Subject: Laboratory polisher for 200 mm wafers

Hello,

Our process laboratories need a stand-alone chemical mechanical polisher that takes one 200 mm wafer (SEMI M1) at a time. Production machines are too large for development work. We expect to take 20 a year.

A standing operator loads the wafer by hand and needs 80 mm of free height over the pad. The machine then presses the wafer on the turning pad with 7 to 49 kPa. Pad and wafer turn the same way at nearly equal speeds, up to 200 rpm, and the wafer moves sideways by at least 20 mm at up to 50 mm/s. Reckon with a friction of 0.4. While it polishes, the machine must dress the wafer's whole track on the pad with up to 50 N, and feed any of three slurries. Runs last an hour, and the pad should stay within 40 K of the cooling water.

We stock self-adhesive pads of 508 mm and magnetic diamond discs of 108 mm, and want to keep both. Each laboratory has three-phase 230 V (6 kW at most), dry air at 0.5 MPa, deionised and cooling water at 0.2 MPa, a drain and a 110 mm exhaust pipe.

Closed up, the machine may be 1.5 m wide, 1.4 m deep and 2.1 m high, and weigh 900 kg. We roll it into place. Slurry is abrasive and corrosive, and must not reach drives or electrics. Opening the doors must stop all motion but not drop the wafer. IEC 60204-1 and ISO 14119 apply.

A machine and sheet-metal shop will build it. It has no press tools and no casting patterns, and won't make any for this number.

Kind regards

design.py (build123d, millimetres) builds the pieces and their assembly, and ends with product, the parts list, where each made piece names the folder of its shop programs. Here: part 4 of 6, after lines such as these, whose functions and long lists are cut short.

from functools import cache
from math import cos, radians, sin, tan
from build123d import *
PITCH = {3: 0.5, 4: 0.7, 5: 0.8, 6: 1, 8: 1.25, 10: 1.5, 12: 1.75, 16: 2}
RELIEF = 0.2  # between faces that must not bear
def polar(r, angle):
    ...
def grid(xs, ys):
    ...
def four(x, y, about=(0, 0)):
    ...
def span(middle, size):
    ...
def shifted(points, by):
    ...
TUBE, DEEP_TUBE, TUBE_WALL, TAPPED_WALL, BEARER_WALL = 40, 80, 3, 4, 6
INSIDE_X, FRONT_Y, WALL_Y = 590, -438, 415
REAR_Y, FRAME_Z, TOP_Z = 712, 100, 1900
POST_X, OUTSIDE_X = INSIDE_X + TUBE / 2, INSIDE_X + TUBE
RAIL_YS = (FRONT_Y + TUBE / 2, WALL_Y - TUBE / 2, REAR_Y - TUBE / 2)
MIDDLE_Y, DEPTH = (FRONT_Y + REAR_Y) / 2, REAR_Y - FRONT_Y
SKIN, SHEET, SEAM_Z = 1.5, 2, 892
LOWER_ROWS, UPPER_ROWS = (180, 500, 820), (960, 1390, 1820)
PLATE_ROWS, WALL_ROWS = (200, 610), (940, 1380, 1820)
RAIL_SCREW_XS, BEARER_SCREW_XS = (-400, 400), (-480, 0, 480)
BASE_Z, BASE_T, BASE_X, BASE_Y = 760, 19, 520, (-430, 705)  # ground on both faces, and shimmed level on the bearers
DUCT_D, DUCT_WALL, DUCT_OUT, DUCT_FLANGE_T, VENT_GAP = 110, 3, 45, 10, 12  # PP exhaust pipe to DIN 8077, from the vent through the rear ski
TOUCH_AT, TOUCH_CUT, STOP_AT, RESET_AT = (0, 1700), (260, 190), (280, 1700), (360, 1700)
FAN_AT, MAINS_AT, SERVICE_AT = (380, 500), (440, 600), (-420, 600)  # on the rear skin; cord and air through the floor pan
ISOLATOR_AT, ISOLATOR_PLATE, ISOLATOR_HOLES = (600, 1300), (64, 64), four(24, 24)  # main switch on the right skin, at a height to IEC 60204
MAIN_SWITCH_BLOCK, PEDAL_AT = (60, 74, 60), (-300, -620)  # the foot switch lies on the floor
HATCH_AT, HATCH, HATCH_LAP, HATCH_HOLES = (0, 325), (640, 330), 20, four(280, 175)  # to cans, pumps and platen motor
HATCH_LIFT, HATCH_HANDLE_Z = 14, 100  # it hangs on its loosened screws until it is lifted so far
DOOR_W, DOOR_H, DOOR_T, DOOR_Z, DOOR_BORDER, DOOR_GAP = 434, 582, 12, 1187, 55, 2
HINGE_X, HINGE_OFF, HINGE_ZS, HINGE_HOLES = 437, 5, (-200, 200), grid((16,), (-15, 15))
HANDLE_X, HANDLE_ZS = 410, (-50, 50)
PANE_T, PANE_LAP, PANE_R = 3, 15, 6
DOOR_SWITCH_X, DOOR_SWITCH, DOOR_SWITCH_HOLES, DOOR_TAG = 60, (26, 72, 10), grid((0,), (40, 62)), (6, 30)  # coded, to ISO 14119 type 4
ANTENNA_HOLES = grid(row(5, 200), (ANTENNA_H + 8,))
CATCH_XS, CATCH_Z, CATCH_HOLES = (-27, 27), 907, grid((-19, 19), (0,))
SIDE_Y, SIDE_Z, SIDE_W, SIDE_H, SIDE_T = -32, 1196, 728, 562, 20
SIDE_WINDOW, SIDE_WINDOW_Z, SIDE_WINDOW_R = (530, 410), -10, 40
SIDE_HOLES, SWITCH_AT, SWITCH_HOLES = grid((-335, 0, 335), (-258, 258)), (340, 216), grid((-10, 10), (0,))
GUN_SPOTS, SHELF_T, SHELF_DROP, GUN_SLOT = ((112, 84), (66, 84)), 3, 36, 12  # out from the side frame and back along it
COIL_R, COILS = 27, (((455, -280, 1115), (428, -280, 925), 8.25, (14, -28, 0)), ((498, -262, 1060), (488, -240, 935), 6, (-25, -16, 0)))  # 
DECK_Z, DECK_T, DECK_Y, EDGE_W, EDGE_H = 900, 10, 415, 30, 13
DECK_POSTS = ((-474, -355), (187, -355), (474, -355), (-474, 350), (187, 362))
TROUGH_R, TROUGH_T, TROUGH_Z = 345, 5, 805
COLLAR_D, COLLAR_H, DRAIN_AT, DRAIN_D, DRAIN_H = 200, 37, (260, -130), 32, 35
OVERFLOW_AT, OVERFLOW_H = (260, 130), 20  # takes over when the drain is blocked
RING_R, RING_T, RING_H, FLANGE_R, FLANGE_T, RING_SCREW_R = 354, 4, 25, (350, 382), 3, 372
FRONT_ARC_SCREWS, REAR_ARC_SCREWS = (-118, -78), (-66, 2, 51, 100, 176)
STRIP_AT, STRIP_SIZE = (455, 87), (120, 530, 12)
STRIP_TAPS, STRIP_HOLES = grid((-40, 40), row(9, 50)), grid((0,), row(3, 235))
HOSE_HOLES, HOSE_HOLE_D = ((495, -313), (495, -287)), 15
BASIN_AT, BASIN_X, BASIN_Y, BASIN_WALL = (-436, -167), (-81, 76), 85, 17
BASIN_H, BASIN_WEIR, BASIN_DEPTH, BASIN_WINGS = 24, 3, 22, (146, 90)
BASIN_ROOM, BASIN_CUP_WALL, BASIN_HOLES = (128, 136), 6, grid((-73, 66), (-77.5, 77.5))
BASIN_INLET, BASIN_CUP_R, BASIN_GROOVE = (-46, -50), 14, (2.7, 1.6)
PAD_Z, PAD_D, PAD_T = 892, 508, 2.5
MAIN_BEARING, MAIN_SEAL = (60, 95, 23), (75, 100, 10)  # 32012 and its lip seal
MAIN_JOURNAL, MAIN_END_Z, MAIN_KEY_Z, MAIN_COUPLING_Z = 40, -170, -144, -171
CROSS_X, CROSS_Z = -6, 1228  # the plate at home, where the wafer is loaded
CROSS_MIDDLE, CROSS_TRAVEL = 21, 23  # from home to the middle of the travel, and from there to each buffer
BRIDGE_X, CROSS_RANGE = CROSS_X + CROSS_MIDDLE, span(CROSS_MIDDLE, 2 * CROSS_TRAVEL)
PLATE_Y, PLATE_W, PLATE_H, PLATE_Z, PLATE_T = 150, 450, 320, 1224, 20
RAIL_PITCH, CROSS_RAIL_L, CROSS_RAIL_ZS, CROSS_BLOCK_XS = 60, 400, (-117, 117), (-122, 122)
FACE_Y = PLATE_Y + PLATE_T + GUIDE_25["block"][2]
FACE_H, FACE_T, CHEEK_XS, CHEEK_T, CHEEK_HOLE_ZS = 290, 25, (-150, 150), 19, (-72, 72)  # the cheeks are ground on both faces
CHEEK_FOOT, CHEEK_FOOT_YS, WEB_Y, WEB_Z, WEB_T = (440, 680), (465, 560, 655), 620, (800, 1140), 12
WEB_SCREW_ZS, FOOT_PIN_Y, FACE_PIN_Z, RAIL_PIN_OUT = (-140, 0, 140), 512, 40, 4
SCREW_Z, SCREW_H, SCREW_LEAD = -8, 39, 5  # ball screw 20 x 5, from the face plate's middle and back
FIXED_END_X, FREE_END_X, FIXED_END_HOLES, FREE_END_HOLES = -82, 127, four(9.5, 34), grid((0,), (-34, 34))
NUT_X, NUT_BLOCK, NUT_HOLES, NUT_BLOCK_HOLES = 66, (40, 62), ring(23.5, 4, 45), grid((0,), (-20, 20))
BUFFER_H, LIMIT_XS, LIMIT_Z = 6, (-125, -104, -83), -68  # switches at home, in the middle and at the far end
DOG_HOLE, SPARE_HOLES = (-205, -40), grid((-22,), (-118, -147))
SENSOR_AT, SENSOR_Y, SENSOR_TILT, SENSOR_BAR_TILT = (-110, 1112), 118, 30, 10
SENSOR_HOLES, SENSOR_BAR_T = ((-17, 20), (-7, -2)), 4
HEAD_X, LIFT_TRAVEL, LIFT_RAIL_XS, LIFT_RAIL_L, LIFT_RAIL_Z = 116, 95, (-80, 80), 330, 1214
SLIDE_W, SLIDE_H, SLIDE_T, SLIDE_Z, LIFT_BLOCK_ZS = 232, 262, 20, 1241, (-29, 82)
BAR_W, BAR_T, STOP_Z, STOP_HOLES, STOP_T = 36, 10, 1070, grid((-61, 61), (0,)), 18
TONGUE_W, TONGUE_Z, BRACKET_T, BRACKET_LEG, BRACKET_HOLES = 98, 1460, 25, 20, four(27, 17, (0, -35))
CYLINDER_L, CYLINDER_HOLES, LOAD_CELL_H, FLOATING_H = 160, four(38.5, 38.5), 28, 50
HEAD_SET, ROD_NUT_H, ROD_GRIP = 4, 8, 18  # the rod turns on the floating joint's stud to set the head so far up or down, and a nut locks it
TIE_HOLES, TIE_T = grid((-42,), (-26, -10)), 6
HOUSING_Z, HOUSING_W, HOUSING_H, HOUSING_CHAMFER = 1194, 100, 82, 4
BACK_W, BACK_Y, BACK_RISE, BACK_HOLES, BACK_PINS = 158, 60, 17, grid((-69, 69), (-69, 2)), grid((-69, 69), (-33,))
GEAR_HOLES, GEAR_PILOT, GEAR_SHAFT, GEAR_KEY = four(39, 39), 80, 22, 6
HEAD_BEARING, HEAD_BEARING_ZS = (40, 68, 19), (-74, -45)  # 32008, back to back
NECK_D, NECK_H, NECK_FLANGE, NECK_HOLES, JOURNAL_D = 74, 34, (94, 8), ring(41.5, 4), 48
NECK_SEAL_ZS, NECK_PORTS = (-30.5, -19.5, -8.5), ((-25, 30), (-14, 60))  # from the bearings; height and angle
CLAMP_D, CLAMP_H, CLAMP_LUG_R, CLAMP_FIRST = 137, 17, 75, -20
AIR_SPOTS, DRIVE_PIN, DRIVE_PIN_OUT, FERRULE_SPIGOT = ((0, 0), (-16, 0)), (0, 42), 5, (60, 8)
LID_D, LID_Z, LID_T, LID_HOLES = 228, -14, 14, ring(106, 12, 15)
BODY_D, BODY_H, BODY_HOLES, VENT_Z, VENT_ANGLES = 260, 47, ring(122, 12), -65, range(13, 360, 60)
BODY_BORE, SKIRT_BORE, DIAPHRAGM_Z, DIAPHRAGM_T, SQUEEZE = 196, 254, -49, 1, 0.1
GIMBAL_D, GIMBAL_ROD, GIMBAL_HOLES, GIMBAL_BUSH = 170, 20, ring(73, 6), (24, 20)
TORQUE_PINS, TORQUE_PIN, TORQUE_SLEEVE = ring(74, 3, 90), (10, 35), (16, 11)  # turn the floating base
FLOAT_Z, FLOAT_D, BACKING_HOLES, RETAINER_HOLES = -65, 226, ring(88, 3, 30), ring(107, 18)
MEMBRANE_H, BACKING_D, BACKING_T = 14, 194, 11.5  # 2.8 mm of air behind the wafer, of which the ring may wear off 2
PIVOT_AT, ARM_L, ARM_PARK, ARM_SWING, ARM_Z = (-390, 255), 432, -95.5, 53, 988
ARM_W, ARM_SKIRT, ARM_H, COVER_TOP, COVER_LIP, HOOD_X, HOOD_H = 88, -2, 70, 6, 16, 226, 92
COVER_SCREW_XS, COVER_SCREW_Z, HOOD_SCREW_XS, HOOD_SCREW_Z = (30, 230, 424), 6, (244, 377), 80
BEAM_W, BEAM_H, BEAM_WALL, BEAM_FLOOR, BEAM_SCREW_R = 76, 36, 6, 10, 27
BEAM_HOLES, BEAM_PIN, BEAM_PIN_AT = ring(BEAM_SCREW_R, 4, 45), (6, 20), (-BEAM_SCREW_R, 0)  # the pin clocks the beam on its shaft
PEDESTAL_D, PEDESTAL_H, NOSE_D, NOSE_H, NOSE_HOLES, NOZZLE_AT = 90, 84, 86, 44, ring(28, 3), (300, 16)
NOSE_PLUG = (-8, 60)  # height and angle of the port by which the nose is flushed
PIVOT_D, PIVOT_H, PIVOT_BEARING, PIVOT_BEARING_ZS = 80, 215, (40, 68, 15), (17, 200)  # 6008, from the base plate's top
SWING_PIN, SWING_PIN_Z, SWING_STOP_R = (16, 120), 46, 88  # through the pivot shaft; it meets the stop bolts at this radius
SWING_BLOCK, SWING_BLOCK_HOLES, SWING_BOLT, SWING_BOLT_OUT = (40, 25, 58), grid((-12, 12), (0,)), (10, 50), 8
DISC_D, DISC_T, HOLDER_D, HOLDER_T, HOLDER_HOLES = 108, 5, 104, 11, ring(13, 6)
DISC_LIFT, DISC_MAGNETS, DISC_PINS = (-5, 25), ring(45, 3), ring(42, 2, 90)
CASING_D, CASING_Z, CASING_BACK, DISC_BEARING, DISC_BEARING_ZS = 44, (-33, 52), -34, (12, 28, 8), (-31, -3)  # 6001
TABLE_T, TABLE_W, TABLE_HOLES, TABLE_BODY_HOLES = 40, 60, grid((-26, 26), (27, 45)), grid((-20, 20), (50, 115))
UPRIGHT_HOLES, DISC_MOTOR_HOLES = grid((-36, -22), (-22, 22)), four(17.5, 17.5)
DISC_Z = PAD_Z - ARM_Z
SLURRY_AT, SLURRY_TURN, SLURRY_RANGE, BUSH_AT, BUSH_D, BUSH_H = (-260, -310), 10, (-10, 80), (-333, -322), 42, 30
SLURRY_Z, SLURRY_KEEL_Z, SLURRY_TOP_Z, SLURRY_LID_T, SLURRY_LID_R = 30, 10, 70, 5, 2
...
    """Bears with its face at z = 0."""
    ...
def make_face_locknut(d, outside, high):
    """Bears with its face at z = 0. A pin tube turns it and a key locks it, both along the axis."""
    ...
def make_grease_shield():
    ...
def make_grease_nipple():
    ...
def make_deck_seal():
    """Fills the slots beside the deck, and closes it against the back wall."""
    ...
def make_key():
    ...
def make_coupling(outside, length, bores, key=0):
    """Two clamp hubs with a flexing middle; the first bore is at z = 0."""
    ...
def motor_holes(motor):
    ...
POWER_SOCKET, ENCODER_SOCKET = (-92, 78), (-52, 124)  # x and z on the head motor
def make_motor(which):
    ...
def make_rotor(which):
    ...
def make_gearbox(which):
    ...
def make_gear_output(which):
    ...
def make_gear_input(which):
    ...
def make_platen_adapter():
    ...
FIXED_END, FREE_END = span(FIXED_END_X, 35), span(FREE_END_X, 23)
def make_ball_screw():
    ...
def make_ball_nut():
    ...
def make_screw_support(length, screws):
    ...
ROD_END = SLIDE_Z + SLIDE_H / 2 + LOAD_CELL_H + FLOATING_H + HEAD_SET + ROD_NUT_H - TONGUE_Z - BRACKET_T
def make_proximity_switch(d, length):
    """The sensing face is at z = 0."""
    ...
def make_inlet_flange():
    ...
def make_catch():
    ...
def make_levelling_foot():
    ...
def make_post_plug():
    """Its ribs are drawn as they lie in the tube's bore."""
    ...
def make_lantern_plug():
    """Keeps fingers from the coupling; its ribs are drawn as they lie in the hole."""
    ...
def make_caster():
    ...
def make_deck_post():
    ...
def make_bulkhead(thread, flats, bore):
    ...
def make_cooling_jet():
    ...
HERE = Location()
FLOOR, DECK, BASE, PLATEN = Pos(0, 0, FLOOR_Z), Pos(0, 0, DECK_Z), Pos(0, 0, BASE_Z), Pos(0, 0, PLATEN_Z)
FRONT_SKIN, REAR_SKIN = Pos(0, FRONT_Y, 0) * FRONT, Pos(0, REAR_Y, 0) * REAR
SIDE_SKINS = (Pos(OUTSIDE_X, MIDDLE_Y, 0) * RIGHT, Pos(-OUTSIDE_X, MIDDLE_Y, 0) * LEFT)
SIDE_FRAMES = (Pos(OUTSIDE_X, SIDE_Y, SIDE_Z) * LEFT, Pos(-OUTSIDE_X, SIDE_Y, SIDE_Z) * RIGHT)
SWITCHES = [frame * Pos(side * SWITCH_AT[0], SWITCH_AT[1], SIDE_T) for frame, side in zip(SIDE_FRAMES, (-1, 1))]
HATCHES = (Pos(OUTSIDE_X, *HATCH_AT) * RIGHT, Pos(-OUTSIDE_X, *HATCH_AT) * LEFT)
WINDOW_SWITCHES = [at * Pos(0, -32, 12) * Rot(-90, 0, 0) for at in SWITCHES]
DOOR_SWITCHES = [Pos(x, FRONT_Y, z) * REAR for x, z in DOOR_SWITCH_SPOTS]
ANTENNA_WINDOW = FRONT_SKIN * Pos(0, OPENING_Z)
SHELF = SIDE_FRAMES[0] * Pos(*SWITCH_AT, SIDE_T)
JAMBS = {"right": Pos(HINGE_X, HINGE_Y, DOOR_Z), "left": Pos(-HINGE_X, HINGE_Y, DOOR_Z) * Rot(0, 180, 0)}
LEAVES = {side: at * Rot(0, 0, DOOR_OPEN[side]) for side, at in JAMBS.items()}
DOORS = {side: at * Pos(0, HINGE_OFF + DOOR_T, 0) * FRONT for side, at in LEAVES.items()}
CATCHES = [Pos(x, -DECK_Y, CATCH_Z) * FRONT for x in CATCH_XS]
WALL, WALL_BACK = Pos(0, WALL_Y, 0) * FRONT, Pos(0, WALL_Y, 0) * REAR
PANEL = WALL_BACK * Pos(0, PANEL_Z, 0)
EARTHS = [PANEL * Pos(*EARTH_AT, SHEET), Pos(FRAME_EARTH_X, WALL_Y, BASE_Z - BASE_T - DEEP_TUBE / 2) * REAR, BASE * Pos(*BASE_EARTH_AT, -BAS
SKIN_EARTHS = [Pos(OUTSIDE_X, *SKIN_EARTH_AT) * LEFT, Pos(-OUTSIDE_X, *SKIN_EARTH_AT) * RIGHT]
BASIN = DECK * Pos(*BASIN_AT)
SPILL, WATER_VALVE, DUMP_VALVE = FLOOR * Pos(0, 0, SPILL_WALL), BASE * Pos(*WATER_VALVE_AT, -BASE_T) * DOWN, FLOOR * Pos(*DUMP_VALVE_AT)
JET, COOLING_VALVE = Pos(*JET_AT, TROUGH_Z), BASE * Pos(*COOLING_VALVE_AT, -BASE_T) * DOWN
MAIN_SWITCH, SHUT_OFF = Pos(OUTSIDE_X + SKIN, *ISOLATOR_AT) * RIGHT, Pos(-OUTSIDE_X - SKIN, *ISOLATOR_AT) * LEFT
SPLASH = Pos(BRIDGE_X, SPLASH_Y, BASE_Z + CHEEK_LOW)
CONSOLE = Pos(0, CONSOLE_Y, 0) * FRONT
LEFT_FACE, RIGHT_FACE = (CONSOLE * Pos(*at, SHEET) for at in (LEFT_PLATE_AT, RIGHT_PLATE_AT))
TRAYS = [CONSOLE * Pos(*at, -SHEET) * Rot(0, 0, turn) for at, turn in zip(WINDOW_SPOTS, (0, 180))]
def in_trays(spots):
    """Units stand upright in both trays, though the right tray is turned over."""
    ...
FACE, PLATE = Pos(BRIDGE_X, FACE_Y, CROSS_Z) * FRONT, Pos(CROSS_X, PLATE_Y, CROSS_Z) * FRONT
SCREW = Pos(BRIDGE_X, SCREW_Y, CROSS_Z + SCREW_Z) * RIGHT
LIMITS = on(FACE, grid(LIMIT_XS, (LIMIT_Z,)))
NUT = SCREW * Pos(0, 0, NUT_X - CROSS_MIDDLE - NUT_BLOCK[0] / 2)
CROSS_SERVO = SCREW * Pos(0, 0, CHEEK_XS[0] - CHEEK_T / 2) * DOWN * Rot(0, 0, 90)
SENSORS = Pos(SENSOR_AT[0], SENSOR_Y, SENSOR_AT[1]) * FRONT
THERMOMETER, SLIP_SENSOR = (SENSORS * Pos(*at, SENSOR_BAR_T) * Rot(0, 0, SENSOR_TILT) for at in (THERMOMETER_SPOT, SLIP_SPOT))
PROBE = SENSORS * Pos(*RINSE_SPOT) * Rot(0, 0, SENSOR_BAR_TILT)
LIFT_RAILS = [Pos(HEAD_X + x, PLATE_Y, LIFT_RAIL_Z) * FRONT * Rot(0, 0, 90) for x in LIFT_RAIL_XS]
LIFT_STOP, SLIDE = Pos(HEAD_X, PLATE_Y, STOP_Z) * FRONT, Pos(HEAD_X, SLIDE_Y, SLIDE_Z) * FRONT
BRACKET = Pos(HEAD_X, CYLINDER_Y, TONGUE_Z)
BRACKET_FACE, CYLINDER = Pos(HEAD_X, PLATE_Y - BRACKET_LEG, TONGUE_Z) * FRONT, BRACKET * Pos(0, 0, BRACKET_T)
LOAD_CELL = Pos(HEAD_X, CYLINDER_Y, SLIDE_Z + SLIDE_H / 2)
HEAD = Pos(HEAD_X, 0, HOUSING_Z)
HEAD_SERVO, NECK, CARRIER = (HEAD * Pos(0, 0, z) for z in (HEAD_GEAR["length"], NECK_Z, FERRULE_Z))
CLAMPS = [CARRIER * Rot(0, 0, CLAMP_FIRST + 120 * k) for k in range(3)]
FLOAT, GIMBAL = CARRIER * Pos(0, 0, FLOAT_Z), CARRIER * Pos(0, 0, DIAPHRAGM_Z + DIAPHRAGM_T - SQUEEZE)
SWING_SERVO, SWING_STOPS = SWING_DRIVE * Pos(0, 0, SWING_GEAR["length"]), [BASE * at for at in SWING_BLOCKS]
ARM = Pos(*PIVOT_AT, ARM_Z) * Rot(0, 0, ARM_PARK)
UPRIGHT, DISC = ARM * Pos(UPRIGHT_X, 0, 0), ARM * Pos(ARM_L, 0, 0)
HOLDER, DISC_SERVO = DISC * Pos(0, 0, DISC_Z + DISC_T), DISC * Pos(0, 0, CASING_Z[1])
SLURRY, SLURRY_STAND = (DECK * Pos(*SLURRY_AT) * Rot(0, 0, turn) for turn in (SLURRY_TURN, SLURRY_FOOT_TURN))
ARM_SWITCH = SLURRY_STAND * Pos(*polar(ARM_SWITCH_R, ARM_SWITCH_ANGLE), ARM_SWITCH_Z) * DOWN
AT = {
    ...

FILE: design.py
    "Swing motor": [SWING_SERVO],
    "Swing rotor": [SWING_SERVO],
    "Swing motor screw": on(SWING_SERVO, motor_holes(SWING_MOTOR), SWING_MOTOR["flange"]),
    # Deck
    "Deck post": on(BASE, DECK_POSTS),
    "Deck": [DECK],
    "Front edge": [DECK * Pos(0, -DECK_Y)],
    "Rear edge": [DECK * Pos(0, DECK_Y - EDGE_W)],
    "Side edge": [DECK * Rot(0, 0, turn) * Pos(0, 1 - INSIDE_X) for turn in (90, 270)],
    "Trough wall": [Pos(0, 0, TROUGH_Z)],
    "Trough floor": [Pos(0, 0, TROUGH_Z)],
    "Trough collar": [Pos(0, 0, TROUGH_Z)],
    "Drain spigot": [Pos(*DRAIN_AT, TROUGH_Z - DECK_T)],
    "Overflow pipe": [Pos(*OVERFLOW_AT, TROUGH_Z)],
    "Cooling jet": [JET],
    "Drain cuff": on(HERE, (DRAIN_AT, OVERFLOW_AT), TROUGH_Z - DECK_T - DRAIN_H),
    "Hose grommet": on(DECK, HOSE_HOLES, -DECK_T),
    "Deck washer": on(DECK, DECK_POSTS),
    "Deck screw": on(DECK, DECK_POSTS, 1.6),
    "Deck seal": [DECK],
    "Front ring flange": [DECK],
    "Rear ring flange": [DECK],
    "Front ring wall": [DECK * Pos(0, 0, FLANGE_T)],
    "Rear ring wall": [DECK * Pos(0, 0, FLANGE_T)],
    "Ring lap": [DECK * Pos(0, 0, FLANGE_T)],
    "Ring screw": on(DECK, [polar(RING_SCREW_R, a) for a in FRONT_ARC_SCREWS + REAR_ARC_SCREWS], FLANGE_T),
    "Fixture strip": [DECK * Pos(*STRIP_AT)],
    "Strip screw": on(DECK, shifted(STRIP_HOLES, STRIP_AT), STRIP_SIZE[2] - 6),
    "Basin": [BASIN],
    "Basin seal": [BASIN * Pos(0, 0, -BASIN_GROOVE[1] / 2)],
    "Basin inlet": on(BASIN, [BASIN_INLET], -BASIN_DEPTH - BASIN_CUP_WALL, DOWN),
    "Basin screw": on(DECK, shifted(BASIN_HOLES, BASIN_AT), BASIN_H - 4),
    "Catch plate": CATCHES,
    "Catch": [at * Pos(0, 0, 3) for at in CATCHES],
    "Catch screw": [s for at in CATCHES for s in on(at, CATCH_HOLES, 5)],
    # Bridge and oscillation
    "Back wall": [WALL * Pos(0, WALL_Z, -SHEET)],
    "Wall clinch nut": on(WALL, CONSOLE_HOLES, -SHEET, DOWN),
    "Inlet clinch nut": on(WALL, INLET_NUTS, -SHEET, DOWN),
    "Wall grommet": on(WALL_BACK, WALL_WAYS),
    "Wall screw": on(WALL_BACK, grid((-POST_X, POST_X), WALL_ROWS + PLATE_ROWS), SHEET),
    "Vent cover": [WALL * Pos(*VENT_COVER_AT, VENT_GAP)],
    "Vent screw": on(WALL, VENT_SCREWS, VENT_GAP + SHEET),
    "Vent spacer": on(WALL, VENT_SCREWS),
    "Exhaust flange": [WALL_BACK * Pos(*VENT_COVER_AT, SHEET)],
    "Exhaust duct": [WALL_BACK * Pos(*VENT_COVER_AT, SHEET)],
    "Inlet flange": [WALL * Pos(*INLET_AT)],
    "Inlet screw": on(WALL, INLET_NUTS, 3),
    "Bridge cheek": [Pos(BRIDGE_X + x - CHEEK_T / 2, CHEEK_Y, BASE_Z) * RIGHT for x in CHEEK_XS],
    "Bridge web": [Pos(BRIDGE_X, WEB_Y, WEB_MIDDLE_Z) * FRONT],
    "Bridge screw": on(BASE, grid([BRIDGE_X + x for x in CHEEK_XS], CHEEK_FOOT_YS), -BASE_T, DOWN),
    "Web screw": [Pos(BRIDGE_X + x + side * CHEEK_T / 2, WEB_Y - WEB_T / 2, WEB_MIDDLE_Z + z) * way for x, side, way in zip(CHEEK_XS, (-1, 1), (LEFT, RIGHT)) for z in WEB_SCREW_ZS],
    "Foot pin": on(BASE, FOOT_PINS, -BASE_T),
    "Face pin": on(FACE, FACE_PINS, -FACE_T - 20),
    "Splash sheet": [SPLASH],
    "Splash screw": on(SPLASH, SPLASH_HOLES, -SHEET, DOWN),
    "Face plate": [FACE],
    "Face screw": on(FACE, grid(CHEEK_XS, CHEEK_HOLE_ZS), -11),
    "Ball screw": [SCREW],
    "Ball nut": [NUT],
    "Nut block": [NUT],
    "Ball nut screw": on(NUT, NUT_HOLES, -10, DOWN),
    "Fixed support": [SCREW * Pos(0, 0, FIXED_END_X)],
    "Fixed support ring": [SCREW * Pos(0, 0, FIXED_END[0])],
    "Free support": [SCREW * Pos(0, 0, FREE_END_X)],
    "Free support ring": [SCREW * Pos(0, 0, FREE_END[0])],
    "Support locknut": [SCREW * Pos(0, 0, FIXED_END[0]) * DOWN],
    "Support screw": on(FACE, SUPPORT_HOLES, -FACE_T - 30, DOWN),
    "Buffer": [Pos(BRIDGE_X + NUT_X + side * NUT_WINDOW / 2, FACE_Y + FACE_T / 2, CROSS_Z + SCREW_Z) * way for side, way in ((1, RIGHT), (-1, LEFT))],
    "Limit switch": [at * Pos(0, 0, FACE_Y - PLATE_Y - PLATE_T - 7.5) * DOWN for at in LIMITS],
    "Limit nut": LIMITS + [at * Pos(0, 0, -FACE_T) * DOWN for at in LIMITS],
    "Oscillation coupling": [SCREW * Pos(0, 0, -145.5)],
    "Oscillation motor": [CROSS_SERVO],
    "Oscillation rotor": [CROSS_SERVO],
    "Oscillation motor screw": on(CROSS_SERVO, motor_holes(CROSS_MOTOR), CROSS_MOTOR["flange"]),
    "Cross guide rail": on(FACE, grid((0,), CROSS_RAIL_ZS)),
    "Cross rail screw": on(FACE, grid(CROSS_RAIL_HOLES, CROSS_RAIL_ZS), 13),
    "Cross rail pin": on(FACE, CROSS_RAIL_PINS, RAIL_PIN_OUT - 16),
    "Cross guide block": on(FACE * Pos(-CROSS_MIDDLE, 0), grid(CROSS_BLOCK_XS, CROSS_RAIL_ZS)),
    "Oscillating plate": [PLATE],
    "Plate screw": on(PLATE, CROSS_BLOCK_HOLES + shifted(NUT_BLOCK_HOLES, (NUT_X, SCREW_Z)), -8.5),
    "Switch dog": [PLATE * Pos(*DOG_HOLE, -PLATE_T)],
    "Dog screw": on(PLATE, [DOG_HOLE], -5.5),
    "Sensor spacer": on(SENSORS, SENSOR_HOLES, SENSOR_Y - PLATE_Y),
    "Sensor bar": [SENSORS],
    "Sensor bar screw": on(SENSORS, SENSOR_HOLES, SENSOR_BAR_T),
    "Infrared thermometer": [THERMOMETER],
    "Thermometer screw": on(THERMOMETER, SENSOR_UNIT_HOLES, 22),
    "Slip sensor": [SLIP_SENSOR],
    "Pad probe": [PROBE],
    "Sensor screw": on(SLIP_SENSOR, SENSOR_UNIT_HOLES, 9) + on(PROBE, SENSOR_UNIT_HOLES, SENSOR_BAR_T),
    # Head lift
    "Lift guide rail": LIFT_RAILS,
    "Lift rail screw": [s for at in LIFT_RAILS for s in on(at, grid(LIFT_RAIL_HOLES, (0,)), 9.5)],
    "Lift rail pin": on(PLATE, LIFT_RAIL_PINS, RAIL_PIN_OUT - 16),
    "Lift stop": [LIFT_STOP],
    "Lift stop screw": on(LIFT_STOP, STOP_HOLES, STOP_T),
    "Lift guide block": [at * Pos(SLIDE_Z - LIFT_RAIL_Z + z, 0, 0) for at in LIFT_RAILS for z in LIFT_BLOCK_ZS],
    "Slide plate": [SLIDE],
    "Slide screw": on(SLIDE, INNER_BLOCK_HOLES, -6.5),
    "Right slide bar": [SLIDE * Pos(BAR_X, 0, 0)],
    "Left slide bar": [SLIDE * Pos(-BAR_X, 0, 0)],
    "Bar screw": on(SLIDE, OUTER_BLOCK_HOLES, BAR_T - 6.5),
    "Load cell": [LOAD_CELL],
    "Floating joint": [LOAD_CELL * Pos(0, 0, LOAD_CELL_H)],
    "Rod nut": [CYLINDER * Pos(0, 0, ROD_END - ROD_NUT_H)],
    "Cylinder bracket": [BRACKET],
    "Bracket screw": on(BRACKET_FACE, BRACKET_HOLES),
    "Cable bracket": [BRACKET_FACE],
    "Cable bracket screw": on(BRACKET_FACE, TIE_HOLES, TIE_T),
    "Lift cylinder": [CYLINDER],
    "Lift piston": [CYLINDER],
    "Cylinder screw": on(CYLINDER, CYLINDER_HOLES, CYLINDER_L - 5),
    # Head drive
    "Spindle housing": [HEAD],
    "Housing pin": on(SLIDE, shifted(BACK_PINS, (0, HOUSING_Z - SLIDE_Z)), -12),
    "Housing washer": on(HEAD * Pos(0, BACK_Y, 0) * FRONT, BACK_HOLES),
    "Housing screw": on(HEAD * Pos(0, BACK_Y, 0) * FRONT, BACK_HOLES, 1.6),
    "Head outer ring": back_to_back(HEAD, HEAD_BEARING, HEAD_BEARING_ZS),
    "Head inner ring": back_to_back(HEAD, HEAD_BEARING, HEAD_BEARING_ZS),
    "Union neck": [NECK],
    "Union seal": [NECK * Pos(0, 0, z) for z in NECK_SEAL_ZS],
    "Union O-ring": [NECK * Pos(0, 0, z) for z in NECK_SEAL_ZS],
    "Neck screw": on(NECK, NECK_HOLES, -NECK_FLANGE[1], DOWN),
    "Air fitting": [NECK * radial(NECK_D / 2, z, angle) for z, angle in NECK_PORTS],
    "Head spindle": [HEAD],
    "Head locknut": [HEAD * Pos(0, 0, HEAD_BEARING_ZS[1] + HEAD_BEARING[2])],
    "Head gearbox": [HEAD],
    "Head gear output": [HEAD],
    "Head gear input": [HEAD],
    "Head gearbox screw": on(HEAD, GEAR_HOLES, HEAD_GEAR["flange"] - 9),
    "Motor adapter": [HEAD],
    "Adapter screw": on(HEAD, ADAPTER_HOLES, HEAD_GEAR["body"][1] + 8),
    "Head motor": [HEAD_SERVO],
    "Head rotor": [HEAD_SERVO],
    "Head motor screw": on(HEAD_SERVO, motor_holes(HEAD_MOTOR), HEAD_MOTOR["flange"]),
    "Power plug": [HEAD_SERVO * Pos(POWER_SOCKET[0], 0, POWER_SOCKET[1]) * LEFT],
    "Encoder plug": [HEAD_SERVO * Pos(ENCODER_SOCKET[0], 0, ENCODER_SOCKET[1]) * LEFT],
    # Carrier
    "Carrier lid": [CARRIER],
    "Port seal": on(CARRIER, AIR_SPOTS, RELIEF - FERRULE_SPIGOT[1] - PORT_SEAL_H / 2),
    "Drive pin": on(CARRIER, [DRIVE_PIN], DRIVE_PIN_OUT - 16),
    "Lid seal": [CARRIER * Pos(0, 0, BODY_Z - 4)],
    "Gimbal bush": [CARRIER * Pos(0, 0, LID_LOW)],
    "Torque sleeve": on(CARRIER, TORQUE_PINS, LID_LOW),
    "Carrier body": [CARRIER],
    "Lid screw": on(CARRIER, LID_HOLES, LID_Z - 4),
    "Diaphragm": [CARRIER * Pos(0, 0, DIAPHRAGM_Z)],
    "Diaphragm ring": [CARRIER * Pos(0, 0, DIAPHRAGM_Z + SQUEEZE)],
    "Body screw": on(CARRIER, BODY_HOLES, BODY_Z - 4),
    "Gimbal": [GIMBAL],
    "Gimbal seal": [GIMBAL * Pos(0, 0, 27)],
    "Gimbal screw": on(GIMBAL, GIMBAL_HOLES, 5),
    "Floating base": [FLOAT],
    "Torque pin": on(CARRIER, TORQUE_PINS, TORQUE_PIN_Z),
    "Backing plate": [FLOAT],
    "Backing screw": on(FLOAT, BACKING_HOLES, 5 - BACKING_T, DOWN),
    "Membrane": [FLOAT],
    "Retaining ring": [FLOAT],
    "Retainer screw": on(FLOAT, RETAINER_HOLES, 6),
    "Clamp segment": CLAMPS,
    "Clamp screw": [at * Pos(CLAMP_LUG_R, 11, 0) * REAR for at in CLAMPS],
    # Conditioner arm
    "Pedestal": [DECK * Pos(*PIVOT_AT)],
    "Beam": [ARM],
    "Beam screw": on(ARM, BEAM_HOLES, BEAM_FLOOR),
    "Nose": [DISC],
    "Nose screw": on(DISC, NOSE_HOLES, BEAM_FLOOR),
    "Nose set screw": [DISC * radial(NOSE_D / 2 - RELIEF, *NOSE_PLUG)],
    "Rinse nozzle": [ARM * Pos(*NOZZLE_AT)],
    "Lift upright": [UPRIGHT * Pos(0, 0, BEAM_FLOOR)],
    "Upright screw": on(UPRIGHT, UPRIGHT_HOLES, BEAM_FLOOR + 10),
    "Disc cylinder": [UPRIGHT],
    "Disc table": [UPRIGHT],
    "Table screw": [UPRIGHT * Pos(-10, y, z) * LEFT for y, z in TABLE_BODY_HOLES],
    "Disc casing": [DISC],
    "Casing screw": [DISC * Pos(CASING_BACK + 7, y, z) * RIGHT for y, z in TABLE_HOLES],
    "Disc outer ring": [DISC * Pos(0, 0, z) for z in DISC_BEARING_ZS],
    "Disc inner ring": [DISC * Pos(0, 0, z) for z in DISC_BEARING_ZS],
    "Disc shaft": [DISC],
    "Disc nut": [DISC * Pos(0, 0, DISC_BEARING_ZS[1] + DISC_BEARING[2])],
    "Disc coupling": [DISC * Pos(0, 0, 19)],
    "Disc motor": [DISC_SERVO],
    "Disc motor shaft": [DISC_SERVO],
    "Disc motor screw": on(DISC_SERVO, DISC_MOTOR_HOLES, 5),
    "Disc holder": [HOLDER],
    "Holder screw": on(HOLDER, HOLDER_HOLES, HOLDER_T - 0.05),
    "Disc magnet": on(HOLDER, DISC_MAGNETS),
    "Diamond disc": [DISC * Pos(0, 0, DISC_Z)],
    "Arm cover": [ARM],
    "Cover screw": [ARM * at for at in cover_screws(ARM_W - 0.5)],
    "Hood insert": [ARM * at for at in flanks(BEAM_W, HOOD_SCREW_XS, HOOD_SCREW_Z)],
    "Hood": [ARM * Pos(0, 0, ARM_H)],
    "Hood screw": [ARM * at for at in flanks(ARM_W - 0.1, HOOD_SCREW_XS, HOOD_SCREW_Z)],
    # Slurry arm
    "Slurry foot": [SLURRY_STAND],
    "Slurry foot screw": on(SLURRY_STAND, SLURRY_FOOT_HOLES, SLURRY_FOOT_T - 4),
    "Slurry nut": [SLURRY_STAND * Pos(0, 0, SLURRY_NUT_Z) * DOWN],
    "Slurry arm": [SLURRY],
    "Arm magnet": on(SLURRY, [(-ARM_SWITCH_R, 0)], SLURRY_Z - LUG_H),
    "Arm switch": [ARM_SWITCH],
    "Pivot washer": [SLURRY * Pos(0, 0, SLURRY_FLOOR_Z)],
    "Wave washer": [SLURRY * Pos(0, 0, SLURRY_FLOOR_Z + 2.5)],
    "Shoulder screw": [SLURRY * Pos(0, 0, SLURRY_FLOOR_Z + 4)],
    "Slurry lid": [SLURRY * Pos(0, 0, SLURRY_TOP_Z)],
    "Slurry lid screw": on(SLURRY, SLURRY_LID_HOLES, SLURRY_TOP_Z + SLURRY_LID_T - 0.05),
    "Tube bush": [DECK * Pos(*BUSH_AT)],
    "Slurry pump": on(SPILL, PUMP_SPOTS),
    "Slurry can": on(SPILL, CAN_SPOTS),
    "Spill tray": on(FLOOR, [SPILL_AT]),
    "Leak sensor": on(SPILL, [LEAK_AT]),
    "Water valve": [WATER_VALVE],
    "Cooling valve": [COOLING_VALVE],
    "Dump valve": [DUMP_VALVE],
    "Valve screw": on(WATER_VALVE, VALVE_HOLES, 3) + on(COOLING_VALVE, VALVE_HOLES, 3) + on(DUMP_VALVE, VALVE_HOLES, 3),

    # Console
    "Console": [CONSOLE * Pos(0, CONSOLE_Z, 0)],
    "Console screw": on(WALL, CONSOLE_HOLES, SHEET),
    "Console clinch nut": on(CONSOLE, WINDOW_NUTS + INSTRUMENT_NUTS, -SHEET, DOWN),
    "Valve tray": TRAYS,
    "Cylinder regulator": in_trays(REGULATOR_SPOTS)[:2],
    "Carrier regulator": in_trays(REGULATOR_SPOTS)[2:],
    "Gauge regulator": in_trays([GAUGE_SPOT]),
    "Valve block": in_trays([VALVE_SPOT]),
    "Tray screw": [s for at in in_trays((*REGULATOR_SPOTS, GAUGE_SPOT, VALVE_SPOT)) for s in on(at, UNIT_HOLES, -SKIN, DOWN)],
    "Console window": on(CONSOLE, WINDOW_SPOTS),
    "Window screw": on(CONSOLE, WINDOW_NUTS, PANE_T),
    "Left plate": [CONSOLE * Pos(*LEFT_PLATE_AT)],
    "Right plate": [CONSOLE * Pos(*RIGHT_PLATE_AT)],
    "Top plate": [CONSOLE * Pos(*TOP_PLATE_AT)],
    "Instrument screw": on(CONSOLE, INSTRUMENT_NUTS, SHEET),
    "Cable slot trim": on(CONSOLE * Pos(*TOP_PLATE_AT), [HEAD_CABLE_AT]),
    "Air slot trim": on(CONSOLE * Pos(*TOP_PLATE_AT), [HEAD_AIR_AT]),
    "Pressure display": [LEFT_FACE * Pos(*PRESSURE_AT)],
    "Load indicator": [RIGHT_FACE * Pos(*METER_AT)],
    "Temperature display": [RIGHT_FACE * Pos(*THERMOMETER_AT)],
    "Balance valve": [LEFT_FACE * Pos(*KNOB_AT)],
    "Vacuum valve": [RIGHT_FACE * Pos(*VACUUM_AT)],
    "Panel nut": on(LEFT_FACE, [KNOB_AT], -SHEET, DOWN) + on(RIGHT_FACE, [VACUUM_AT], -SHEET, DOWN) + on(FLOOR, [SERVICE_AT]) + on(BASIN, [BASIN_INLET], -BASIN_DEPTH)
    + [JET * Pos(0, 0, -DECK_T) * DOWN],
    # Electrical plate
    "Electrical plate": [PANEL],
    "Panel rail screw": on(WALL_BACK, grid(PANEL_RAIL_XS, (PANEL_RAIL_Z,)), SHEET),
    "Platen amplifier": [PANEL * Pos(*GEAR["Platen amplifier"][0], SHEET)],
    "Head amplifier": [PANEL * Pos(*GEAR["Head amplifier"][0], SHEET)],
    "Oscillation amplifier": [PANEL * Pos(*GEAR["Oscillation amplifier"][0], SHEET)],
    "Swing amplifier": [PANEL * Pos(*GEAR["Swing amplifier"][0], SHEET)],
    "Disc driver": [PANEL * Pos(*GEAR["Disc driver"][0], SHEET)],
    "Controller": [PANEL * Pos(*GEAR["Controller"][0], SHEET)],
    "Breaker": [PANEL * Pos(*GEAR["Breaker"][0], SHEET)],
    "Main contactor": [PANEL * Pos(*GEAR["Main contactor"][0], SHEET)],
    "Second contactor": [PANEL * Pos(*GEAR["Second contactor"][0], SHEET)],
    "Safety relay": [PANEL * Pos(*GEAR["Safety relay"][0], SHEET)],
    "Power supply": [PANEL * Pos(*GEAR["Power supply"][0], SHEET)],
    "Guard relay": [PANEL * Pos(*GEAR["Guard relay"][0], SHEET)],
    "Fuse block": [PANEL * Pos(*GEAR["Fuse block"][0], SHEET)],
    "Platen breaker": [PANEL * Pos(*GEAR["Platen breaker"][0], SHEET)],
    "Head breaker": [PANEL * Pos(*GEAR["Head breaker"][0], SHEET)],
    "Oscillation breaker": [PANEL * Pos(*GEAR["Oscillation breaker"][0], SHEET)],
    "Swing breaker": [PANEL * Pos(*GEAR["Swing breaker"][0], SHEET)],
    "Control breaker": [PANEL * Pos(*GEAR["Control breaker"][0], SHEET)],
    "Switchgear screw": on(PANEL, GEAR_NUTS, SHEET + 2),
    "Switchgear clinch nut": on(PANEL, GEAR_NUTS, 0, DOWN),
    "Panel slot trim": on(PANEL, [PANEL_WAY]),
    "Earth lug": EARTHS + SKIN_EARTHS,
    "Earth clinch nut": on(PANEL, [EARTH_AT], 0, DOWN),
    "Earth lock washer": [at * Pos(0, 0, 1) for at in EARTHS + SKIN_EARTHS],
    "Earth screw": [at * Pos(0, 0, 1.6) for at in EARTHS] + [at * Pos(0, 0, -SKIN) * DOWN for at in SKIN_EARTHS],
    "Earth nut": [at * Pos(0, 0, 1.6) for at in SKIN_EARTHS],
    "Stand-off": on(PANEL, shifted(BOARD_HOLES, BOARD_AT)),
    "Valve board": [PANEL * Pos(*BOARD_AT, 10)],
    "Board screw": on(PANEL, shifted(BOARD_HOLES, BOARD_AT), 10 + BOARD_T),
    # Skins, windows and doors
    "Lower front": [FRONT_SKIN * Pos(0, LOWER[0], 0)],
    "Fascia": [FRONT_SKIN * Pos(0, UPPER[0], 0)],
    "Antenna window": [ANTENNA_WINDOW],
    "Antenna window screw": on(ANTENNA_WINDOW, ANTENNA_HOLES, SHEET),
    "Front screw": on(FRONT_SKIN, grid((-POST_X, POST_X), LOWER_ROWS + UPPER_ROWS), SHEET),
    "Lower side": [Pos(x, MIDDLE_Y, LOWER[0]) * RIGHT for x in (OUTSIDE_X, -OUTSIDE_X - SKIN)],
    "Hatch clinch nut": [s for at in HATCHES for s in on(at, HATCH_HOLES, 0, DOWN)],
    "Hatch": [at * Pos(0, 0, SKIN) for at in HATCHES],
    "Thumb screw": [s for at in HATCHES for s in on(at, HATCH_HOLES, 2 * SKIN)],
    "Hatch handle": [at * Pos(0, HATCH_HANDLE_Z, 2 * SKIN) * Rot(0, 0, 90) for at in HATCHES],
    "Hatch handle screw": [s for at in HATCHES for s in on(at, grid(HANDLE_ZS, (HATCH_HANDLE_Z,)), SKIN, DOWN)],
    "Upper side": [Pos(x, MIDDLE_Y, UPPER[0]) * RIGHT for x in (OUTSIDE_X, -OUTSIDE_X - SKIN)],
    "Side screw": [s for at in SIDE_SKINS for s in on(at, grid(span(0, DEPTH - TUBE), LOWER_ROWS + UPPER_ROWS), SKIN)],
    "Lower rear": [REAR_SKIN * Pos(0, LOWER[0], 0)],
    "Upper rear": [REAR_SKIN * Pos(0, UPPER[0], 0)],
    "Rear screw": on(REAR_SKIN, grid((-POST_X, POST_X), LOWER_ROWS + UPPER_ROWS), SKIN),
    "Roof": [Pos(0, 0, TOP_Z)],
    "Roof screw": on(HERE, grid(RAIL_SCREW_XS, RAIL_YS), TOP_Z + SKIN),
    "Fan": on(REAR_SKIN, [FAN_AT], 0, DOWN),
    "Fan screw": on(REAR_SKIN, four(52.5, 52.5, FAN_AT), SKIN),
    "Mains gland": on(FLOOR, [MAINS_AT], -SHEET, DOWN),
    "Gland nut": on(FLOOR, [MAINS_AT]),
    "Air inlet": on(FLOOR, [SERVICE_AT], -SHEET, DOWN),
    "Shut-off valve": [SHUT_OFF],
    "Shut-off screw": on(SHUT_OFF, ISOLATOR_HOLES, -SKIN, DOWN),
    "Main switch": [MAIN_SWITCH * Pos(0, 0, -SKIN)],
    "Main switch handle": [MAIN_SWITCH],
    "Main switch screw": on(MAIN_SWITCH, ISOLATOR_HOLES, 4),
    "Touch panel": on(FRONT_SKIN, [TOUCH_AT], SHEET),
    "Stop button": on(FRONT_SKIN, [STOP_AT], SHEET),
    "Reset button": on(FRONT_SKIN, [RESET_AT], SHEET),
    "Foot switch": on(HERE, [PEDAL_AT]),
    "Button nut": on(FRONT_SKIN, [STOP_AT, RESET_AT], 0, DOWN),
    "Side frame": list(SIDE_FRAMES),
    "Side pane": [at * Pos(0, SIDE_WINDOW_Z, SIDE_T - PANE_T) for at in SIDE_FRAMES],
    "Side frame screw": [s for at in SIDE_FRAMES for s in on(at, SIDE_HOLES, -SKIN, DOWN)],
    "Switch holder": SWITCHES,
    "Switch holder screw": [s for at in SWITCHES for s in on(at, SWITCH_HOLES, 22)],
    "Window switch": WINDOW_SWITCHES,
    "Window switch nut": [s for at in WINDOW_SWITCHES for s in (at * Pos(0, 0, 24) * DOWN, at * Pos(0, 0, 40))],
    "Window magnet": [Pos(x, WALL_Y - DEEP_TUBE, SIDE_Z + SWITCH_AT[1] - 32) * FRONT for x in (INSIDE_X + 11.5, -INSIDE_X - 11.5)],
    "Door switch": DOOR_SWITCHES,
    "Security screw": [s for at in DOOR_SWITCHES for s in on(at, DOOR_SWITCH_HOLES, -SHEET, DOWN)],
    "Gun shelf": [SHELF],
    "Shelf screw": on(SHELF, SWITCH_HOLES, SHELF_T),
    "Rinse gun": [Pos((SHELF * Pos(-back, SHELF_T - SHELF_DROP, out)).position) for out, back in GUN_SPOTS],
    "Door": list(DOORS.values()),
    "Door pane": [at * Pos(DOOR_MIDDLE, 0, DOOR_T - PANE_T) for at in DOORS.values()],
    "Door insert": [s for at in DOORS.values() for s in on(at, LEAF_HOLES, DOOR_T)],
    "Door transponder": [Pos((at * Pos(DOOR_SWITCH_X - HINGE_X, 0, DOOR_T / 2)).position) * Pos(0, 0, DOOR_H / 2 - DOOR_TAG[1]) for at in DOORS.values()],
    "Fixed leaf": [at * Pos(0, 0, z) for at in JAMBS.values() for z in HINGE_ZS],
    "Moving leaf": [at * Pos(0, 0, z) for at in LEAVES.values() for z in HINGE_ZS],
    "Jamb screw": [at * Pos(x, HINGE_OFF + SHEET, z + up) * REAR for at in JAMBS.values() for z in HINGE_ZS for x, up in HINGE_HOLES],
    "Leaf screw": [s for at in DOORS.values() for s in on(at, LEAF_HOLES, DOOR_T + 4)],
    "Handle": [at * Pos(-HANDLE_X, 0, DOOR_T) for at in DOORS.values()],
    "Handle screw": [s for at in DOORS.values() for s in on(at, grid((-HANDLE_X,), HANDLE_ZS), 0, DOWN)],
    "Strike": [at * Pos(CATCH_XS[1] - HINGE_X, way * (CATCH_Z + 6 - DOOR_Z), -1) for at, way in zip(DOORS.values(), (1, -1))],
}


# ---------------------------------------------------------------- The product

S235, DC01, SS304, ALU = "mild steel S235", "steel DC01", "stainless steel 304", "aluminium 6061-T6"
PP, PVC, POM, PMMA = "PP", "PVC", "acetal (POM)", "acrylic"
CREAM, IVORY, WHITE, BLACK, BLUISH = "#dfdfb4 paint", "#e6e7c4 plastic", "#f1f3ef plastic", "#161716 plastic", "clear #8fa6bd"
GREY_PAINT, MATT, ANODISED, BLACK_ANODISED, ALU_LOOK = "#8c9092 paint", "#b9bbbd anodised aluminium", "aluminium", "#1d1e1d anodised aluminium", "aluminium"
STAINLESS, STEEL, ZINC, RUBBER = "stainless steel", "steel", "zinc steel", "black rubber"
CORD, SIGNAL, EARTH, AIR, CLEAR_TUBE, MILKY = "black rubber", "#55585a rubber", "#5f9a2c rubber", "#2a2c2e plastic", "clear", "#e9ecd9 plastic"
PLATEN_SERVO_MOTOR = "AC servo motor 4 kW 200 V, 19.1 N m, 2000 rpm, with absolute encoder"
HEAD_SERVO_MOTOR = "AC servo motor 1 kW 200 V, 4.77 N m, 2000 rpm, with absolute encoder"
CROSS_SERVO_MOTOR = "AC servo motor 400 W 200 V, 1.27 N m, 3000 rpm, with absolute encoder"
SWING_SERVO_MOTOR = "AC servo motor 200 W 200 V, 0.64 N m, 3000 rpm, with absolute encoder"
DISC_GEARMOTOR = "brushless DC motor 24 V 50 W with Hall encoder and 20:1 gearhead, 2.5 N m"
PLATEN_GEARBOX = "planetary gearbox 142 mm frame, 10:1, clamp hub"
HEAD_GEARBOX = "planetary gearbox 100 mm frame, 10:1, clamp hub"
SWING_GEARBOX = "planetary gearbox 100 mm frame, 50:1, clamp hub"
BALL_SCREW = "ball screw 20 x 5 with flange nut"
LIFT_CYLINDER = "pneumatic cylinder, bore 80, stroke 95, with rod lock and position sensor"
EDGE_TRIM = "push-on rubber edge trim for 2 mm sheet"
AIR_TABLE = "pneumatic slide table cylinder, bore 25, stroke 30, with position sensor"
SAFETY_RELAY = "two-channel safety relay 24 V with monitored reset, three instant and two delayed contacts of 6 A"


def made(folder, material, finish, **more):
    return {"folder": folder, "material": material, "finish": finish, **more}


def bought(name, finish=None, grams=None, **more):
    return {key: value for key, value in {"bought": name, "finish": finish, "grams": grams, **more}.items() if value}


def thread(d, start, end, pitch=None, male=False):
    return {"male": male, "d": d, "pitch": pitch or PITCH[d], "from": list(start), "to": list(end)}


def females(d, points, mouth, depth):
    return [thread(d, (x, y, mouth), (x, y, mouth + depth)) for x, y in points]


def each(*pieces, only=None):
    """The copies of these pieces, or only those with these numbers."""
    return [f"{piece}-{k}" for piece in pieces for k in only or range(1, len(AT[piece]) + 1)]


def half(which, *pieces):
    """The first (0) or second (1) half of the copies: the right or the left side."""
    return [copy for piece in pieces for copy in each(piece)[which * len(AT[piece]) // 2:(which + 1) * len(AT[piece]) // 2]]


def point(place, *at):
    return [round(v, 3) for v in (place * Pos(*at or (0, 0, 0))).position]


def way(place, z=1):
    return [round(v, 5) for v in Plane(place).z_dir * z]


UP, BELOW, FORE, AFT, EAST, WEST = [0, 0, 1], [0, 0, -1], [0, -1, 0], [0, 1, 0], [1, 0, 0], [-1, 0, 0]


def put(copies, start=UP, travel=60):
    """One step; a name without a number stands for all copies of that piece."""
    copies = [copies] if isinstance(copies, str) else copies
    return [{"put": [c for name in copies for c in (each(name) if name in AT else [name])], "from": start, "travel": travel}]


def fit(piece, travel=60, z=1, only=None):
    """Each copy comes down its own z axis; those that point alike share a step."""
    steps = {}
    for k in only or range(1, len(AT[piece]) + 1):
        steps.setdefault(tuple(way(AT[piece][k - 1], z)), []).append(f"{piece}-{k}")
    return [{"put": copies, "from": list(start), "travel": travel} for start, copies in steps.items()]


def group(name, steps, start=None, travel=None, path=None):
    """Built on the bench, then put in as one."""
    return [{"group": name, "steps": steps}, {"put": ["@" + name], **({"path": path} if path else {"from": start, "travel": travel})}]


def seal(piece):
    return [{"put": [copy], "in_place": "opened"} for copy in each(piece)]


def joined(how, firsts, seconds):
    """Pairs the copies in turn; a single copy on either side goes with all of the other."""
    firsts, seconds = (each(c) if isinstance(c, str) and c in AT else [c] if isinstance(c, str) else c for c in (firsts, seconds))
    return [[firsts[k * len(firsts) // n], seconds[k * len(seconds) // n], how] for n in [max(len(firsts), len(seconds))] for k in range(n)]


def spot(place, *at):
    return (place * Pos(*at)).position


def cable(d, finish, *corners, bend=4):
    """Runs straight from corner to corner, with round bends. A body's name stands before the corners that it carries; from one body to the next the cable hangs in a free loop."""
    body, marks = "frame", []
    for c in corners:
        body, marks = (c, marks) if isinstance(c, str) else (body, marks + [(body, Vector(c))])
    legs = [b - a for (_, a), (_, b) in zip(marks, marks[1:])]
    ways = [leg.normalized() for leg in legs]
    rates = [0] + [tan(radians(a.get_angle(b)) / 2) for a, b in zip(ways, ways[1:])] + [0]
    stations = [(*marks[0], ways[0])]
    for k, (body, at) in enumerate(marks[1:-1], 1):
        cut = rates[k] * min(bend * d, *(legs[n].length / (rates[n] + rates[n + 1] or 1) for n in (k - 1, k)))
        stations += [(body, at + ways[n] * side * cut, ways[n]) for n, side in ((k - 1, -1), (k, 1)) if marks[k + side][0] == body]
    stations.append((*marks[-1], ways[-1]))
    kept = [s for s, after in zip(stations, stations[1:]) if (after[1] - s[1]).length > 1] + stations[-1:]
    return {"d": d, "finish": finish, "through": [[body, [round(v, 2) for v in at], [round(v, 4) for v in to]] for body, at, to in kept]}


def run(start, *moves):
    """Corners of a run that moves along one axis at a time: "z", 650, "x", -240 first rises to 650, then crosses to -240."""
    at, corners = dict(zip("xyz", start)), [Vector(start)]
    for axis, value in zip(moves[::2], moves[1::2]):
        at[axis] = value
        corners.append(Vector(*at.values()))
    return corners


def back(end, *moves):
    """The same, counted from the far end."""
    return run(end, *moves)[::-1]


def terminal(name, end, across=0):
    """On the top (1) or the bottom (-1) terminal row of a unit on the electrical plate."""
    (u, v), _, height, depth = GEAR[name]
    return spot(PANEL, u - across, v + end * (height / 2 - 12), SHEET + depth - 10)


def bridge(d, finish, start, end, axis, at):
    """Leaves both ends along one axis, and crosses over there."""
    return cable(d, finish, *run(start, axis, at), *back(end, axis, at))


def coiled(d, finish, lead, top, foot, turns, tail):
    """A hose that falls in close turns, which crowd together toward its foot."""
    first, last = cable(d, finish, *lead), cable(d, finish, *tail)
    curve = lambda t: Vector(top) + (Vector(foot) - Vector(top)) * (1.5 * t - t * t / 2) + Vector(*polar(COIL_R, 180 + 360 * turns * t))
    stations = [["frame", [round(v, 2) for v in curve(t)], [round(v, 4) for v in (curve(t + 1e-4) - curve(t)).normalized()]] for t in (k / 4 / turns for k in range(int(4 * turns) + 1))]
    return {**first, "through": first["through"] + stations + last["through"]}


if __name__ == "__main__":
    assembly = Compound(children=[
        *[at * make_corner_post() for at in AT["Corner post"]],  # Corner post
        *[at * make_middle_post() for at in AT["Middle post"]],  # Middle post
        *[at * make_cross_rail() for at in AT["Cross rail"]],  # Cross rail
        *[at * make_deck_rail() for at in AT["Deck rail"]],  # Deck rail
        *[at * make_panel_rail() for at in AT["Panel rail"]],  # Panel rail
        *[at * make_bearer() for at in AT["Bearer"]],  # Bearer
        *[at * make_long_side_rail() for at in AT["Long side rail"]],  # Long side rail
        *[at * make_short_side_rail() for at in AT["Short side rail"]],  # Short side rail
        *[at * make_floor_rail() for at in AT["Floor rail"]],  # Floor rail
        *[at * make_foot_plate() for at in AT["Foot plate"]],  # Foot plate
        *[at * make_post_plug() for at in AT["Post plug"]],  # Post plug
        *[at * make_levelling_foot() for at in AT["Levelling foot"]],  # Levelling foot
        *[at * make_nut(16, 24, 14.8) for at in AT["Foot nut"]],  # Foot nut
        *[at * make_caster() for at in AT["Caster"]],  # Caster
        *[at * make_cap_screw(6, 12) for at in AT["Caster screw"]],  # Caster screw
        *[at * make_floor_pan() for at in AT["Floor pan"]],  # Floor pan
        *[at * make_button_screw(4, 6) for at in AT["Floor screw"]],  # Floor screw
        *[at * make_clinch_nut(4) for at in AT["Floor clinch nut"]],  # Floor clinch nut
        *[at * make_well_cover() for at in AT["Well cover"]],  # Well cover
        *[at * make_button_screw(4, 6) for at in AT["Well screw"]],  # Well screw
        *[at * make_grommet(GROMMET_HOLE, SHEET) for at in AT["Floor grommet"]],  # Floor grommet
        *[at * make_base_plate() for at in AT["Base plate"]],  # Base plate
        *[at * make_cap_screw(6, 30) for at in AT["Base screw"]],  # Base screw
        *[at * make_cable_kerb() for at in AT["Cable kerb"]],  # Cable kerb
        *[at * make_lantern() for at in AT["Lantern"]],  # Lantern
        *[at * make_lantern_plug() for at in AT["Lantern plug"]],  # Lantern plug
        *[at * make_gearbox("platen") for at in AT["Platen gearbox"]],  # Platen gearbox
        *[at * make_gear_output("platen") for at in AT["Platen gear output"]],  # Platen gear output
        *[at * make_gear_input("platen") for at in AT["Platen gear input"]],  # Platen gear input
        *[at * make_cap_screw(10, 40) for at in AT["Platen gearbox screw"]],  # Platen gearbox screw
        *[at * make_platen_adapter() for at in AT["Platen adapter"]],  # Platen adapter
        *[at * make_cap_screw(8, 20) for at in AT["Platen adapter screw"]],  # Platen adapter screw
        *[at * make_motor("platen") for at in AT["Platen motor"]],  # Platen motor
        *[at * make_rotor("platen") for at in AT["Platen rotor"]],  # Platen rotor
        *[at * make_cap_screw(12, 35) for at in AT["Platen motor screw"]],  # Platen motor screw
        *[at * make_coupling(95, 107, (MAIN_JOURNAL, MAIN_JOURNAL), 12) for at in AT["Platen coupling"]],  # Platen coupling
        *[at * make_platen_housing() for at in AT["Platen housing"]],  # Platen housing
        *[at * make_cap_screw(10, 60) for at in AT["Platen housing screw"]],  # Platen housing screw
        *[at * make_bearing_cup(MAIN_BEARING) for at in AT["Platen bearing cup"]],  # Platen bearing cup
        *[at * make_bearing_cone(MAIN_BEARING) for at in AT["Platen bearing cone"]],  # Platen bearing cone
        *[at * make_washer(*MAIN_SEAL) for at in AT["Platen seal"]],  # Platen seal
        *[at * make_grease_shield() for at in AT["Grease shield"]],  # Grease shield
        *[at * make_grease_nipple() for at in AT["Grease nipple"]],  # Grease nipple
        *[at * make_platen_spindle() for at in AT["Platen spindle"]],  # Platen spindle
        *[at * make_locknut(60, 80, 11) for at in AT["Platen locknut"]],  # Platen locknut
        *[at * make_key() for at in AT["Platen key"]],  # Platen key
        *[at * make_platen_base() for at in AT["Platen base"]],  # Platen base
        *[at * make_cap_screw(8, 30) for at in AT["Platen screw"]],  # Platen screw
        *[at * make_pin(8, 24) for at in AT["Platen pin"]],  # Platen pin
        *[at * make_platen_top() for at in AT["Platen top"]],  # Platen top
        *[at * make_platen_rim() for at in AT["Platen rim"]],  # Platen rim
        *[at * make_cap_screw(4, 20) for at in AT["Rim screw"]],  # Rim screw
        *[at * make_puck(PAD_D, -PAD_T, 0) for at in AT["Polishing pad"]],  # Polishing pad
        *[at * make_pivot_housing() for at in AT["Pivot housing"]],  # Pivot housing
        *[at * make_outer_ring(PIVOT_BEARING) for at in AT["Pivot outer ring"]],  # Pivot outer ring
        *[at * make_inner_ring(PIVOT_BEARING) for at in AT["Pivot inner ring"]],  # Pivot inner ring
        *[at * make_pivot_shaft() for at in AT["Pivot shaft"]],  # Pivot shaft
        *[at * make_face_locknut(40, 58, 9) for at in AT["Pivot locknut"]],  # Pivot locknut
        *[at * make_pin(*SWING_PIN) for at in AT["Swing stop pin"]],  # Swing stop pin
        *[at * make_swing_stop() for at in AT["Swing stop"]],  # Swing stop
        *[at * make_cap_screw(8, 35) for at in AT["Swing stop screw"]],  # Swing stop screw
        *[at * make_hex_bolt(*SWING_BOLT) for at in AT["Swing stop bolt"]],  # Swing stop bolt
        *[at * make_nut(10, 16, 8.4) for at in AT["Swing stop nut"]],  # Swing stop nut
        *[at * make_pin(*BEAM_PIN) for at in AT["Beam pin"]],  # Beam pin
        *[at * make_o_ring(77, 2) for at in AT["Pivot seal"]],  # Pivot seal
        *[at * make_gearbox("swing") for at in AT["Swing gearbox"]],  # Swing gearbox
        *[at * make_gear_output("swing") for at in AT["Swing gear output"]],  # Swing gear output
        *[at * make_gear_input("swing") for at in AT["Swing gear input"]],  # Swing gear input
        *[at * make_cap_screw(6, 50) for at in AT["Pivot screw"]],  # Pivot screw
        *[at * make_motor("swing") for at in AT["Swing motor"]],  # Swing motor
        *[at * make_rotor("swing") for at in AT["Swing rotor"]],  # Swing rotor
        *[at * make_cap_screw(5, 20) for at in AT["Swing motor screw"]],  # Swing motor screw
        *[at * make_deck_post() for at in AT["Deck post"]],  # Deck post
        *[at * make_deck() for at in AT["Deck"]],  # Deck
        *[at * make_front_edge() for at in AT["Front edge"]],  # Front edge
        *[at * make_rear_edge() for at in AT["Rear edge"]],  # Rear edge
        *[at * make_side_edge() for at in AT["Side edge"]],  # Side edge
        *[at * make_trough_wall() for at in AT["Trough wall"]],  # Trough wall
        *[at * make_trough_floor() for at in AT["Trough floor"]],  # Trough floor
        *[at * make_trough_collar() for at in AT["Trough collar"]],  # Trough collar
        *[at * make_drain_spigot() for at in AT["Drain spigot"]],  # Drain spigot
        *[at * make_overflow_pipe() for at in AT["Overflow pipe"]],  # Overflow pipe
        *[at * make_cooling_jet() for at in AT["Cooling jet"]],  # Cooling jet
        *[at * make_hose_cuff() for at in AT["Drain cuff"]],  # Drain cuff
        *[at * make_grommet(HOSE_HOLE_D, DECK_T) for at in AT["Hose grommet"]],  # Hose grommet
        *[at * make_washer(6.4, 12, 1.6) for at in AT["Deck washer"]],  # Deck washer
        *[at * make_button_screw(6, 25) for at in AT["Deck screw"]],  # Deck screw
        *[at * make_deck_seal() for at in AT["Deck seal"]],  # Deck seal
        *[at * make_front_ring_flange() for at in AT["Front ring flange"]],  # Front ring flange
        *[at * make_rear_ring_flange() for at in AT["Rear ring flange"]],  # Rear ring flange
        *[at * make_front_ring_wall() for at in AT["Front ring wall"]],  # Front ring wall
        *[at * make_rear_ring_wall() for at in AT["Rear ring wall"]],  # Rear ring wall
        *[at * make_ring_lap() for at in AT["Ring lap"]],  # Ring lap
        *[at * make_cap_screw(4, 12) for at in AT["Ring screw"]],  # Ring screw
        *[at * make_fixture_strip() for at in AT["Fixture strip"]],  # Fixture strip
        *[at * make_cap_screw(5, 16) for at in AT["Strip screw"]],  # Strip screw
        *[at * make_basin() for at in AT["Basin"]],  # Basin
        *[at * make_basin_seal() for at in AT["Basin seal"]],  # Basin seal
        *[at * make_bulkhead(16, 20, 8.5) for at in AT["Basin inlet"]],  # Basin inlet
        *[at * make_cap_screw(4, 30) for at in AT["Basin screw"]],  # Basin screw
        *[at * make_catch_plate() for at in AT["Catch plate"]],  # Catch plate
        *[at * make_catch() for at in AT["Catch"]],  # Catch
        *[at * make_button_screw(3, 12) for at in AT["Catch screw"]],  # Catch screw
        *[at * make_back_wall() for at in AT["Back wall"]],  # Back wall
        *[at * make_clinch_nut(5) for at in AT["Wall clinch nut"]],  # Wall clinch nut
        *[at * make_clinch_nut(4) for at in AT["Inlet clinch nut"]],  # Inlet clinch nut
        *[at * make_grommet(GROMMET_HOLE, SHEET) for at in AT["Wall grommet"]],  # Wall grommet
        *[at * make_button_screw(4, 6) for at in AT["Wall screw"]],  # Wall screw
        *[at * make_vent_cover() for at in AT["Vent cover"]],  # Vent cover
        *[at * make_button_screw(4, 25) for at in AT["Vent screw"]],  # Vent screw
        *[at * make_washer(4.3, 8, VENT_GAP) for at in AT["Vent spacer"]],  # Vent spacer
        *[at * make_exhaust_flange() for at in AT["Exhaust flange"]],  # Exhaust flange
        *[at * make_exhaust_duct() for at in AT["Exhaust duct"]],  # Exhaust duct
        *[at * make_inlet_flange() for at in AT["Inlet flange"]],  # Inlet flange
        *[at * make_button_screw(4, 8) for at in AT["Inlet screw"]],  # Inlet screw
        *[at * make_bridge_cheek() for at in AT["Bridge cheek"]],  # Bridge cheek
        *[at * make_bridge_web() for at in AT["Bridge web"]],  # Bridge web
        *[at * make_cap_screw(10, 40) for at in AT["Bridge screw"]],  # Bridge screw
        *[at * make_cap_screw(6, 35) for at in AT["Web screw"]],  # Web screw
        *[at * make_pin(8, 40) for at in AT["Foot pin"]],  # Foot pin
        *[at * make_pin(8, 40) for at in AT["Face pin"]],  # Face pin
        *[at * make_splash_sheet() for at in AT["Splash sheet"]],  # Splash sheet
        *[at * make_button_screw(5, 10) for at in AT["Splash screw"]],  # Splash screw
        *[at * make_face_plate() for at in AT["Face plate"]],  # Face plate
        *[at * make_cap_screw(10, 35) for at in AT["Face screw"]],  # Face screw
        *[at * make_ball_screw() for at in AT["Ball screw"]],  # Ball screw
        *[at * make_ball_nut() for at in AT["Ball nut"]],  # Ball nut
        *[at * make_nut_block() for at in AT["Nut block"]],  # Nut block
        *[at * make_cap_screw(6, 20) for at in AT["Ball nut screw"]],  # Ball nut screw
        *[at * make_screw_support(35, tuple(FIXED_END_HOLES)) for at in AT["Fixed support"]],  # Fixed support
        *[at * make_washer(17, 26, 35) for at in AT["Fixed support ring"]],  # Fixed support ring
        *[at * make_screw_support(23, tuple(FREE_END_HOLES)) for at in AT["Free support"]],  # Free support
        *[at * make_washer(17, 26, 23) for at in AT["Free support ring"]],  # Free support ring
        *[at * make_locknut(17, 30, 11) for at in AT["Support locknut"]],  # Support locknut
        *[at * make_cap_screw(8, 45) for at in AT["Support screw"]],  # Support screw
        *[at * make_puck(12, -BUFFER_H, 0) for at in AT["Buffer"]],  # Buffer
        *[at * make_proximity_switch(8, 58) for at in AT["Limit switch"]],  # Limit switch
        *[at * make_nut(8, 13, 4) for at in AT["Limit nut"]],  # Limit nut
        *[at * make_coupling(34, 33, (14, 12)) for at in AT["Oscillation coupling"]],  # Oscillation coupling
        *[at * make_motor("oscillation") for at in AT["Oscillation motor"]],  # Oscillation motor
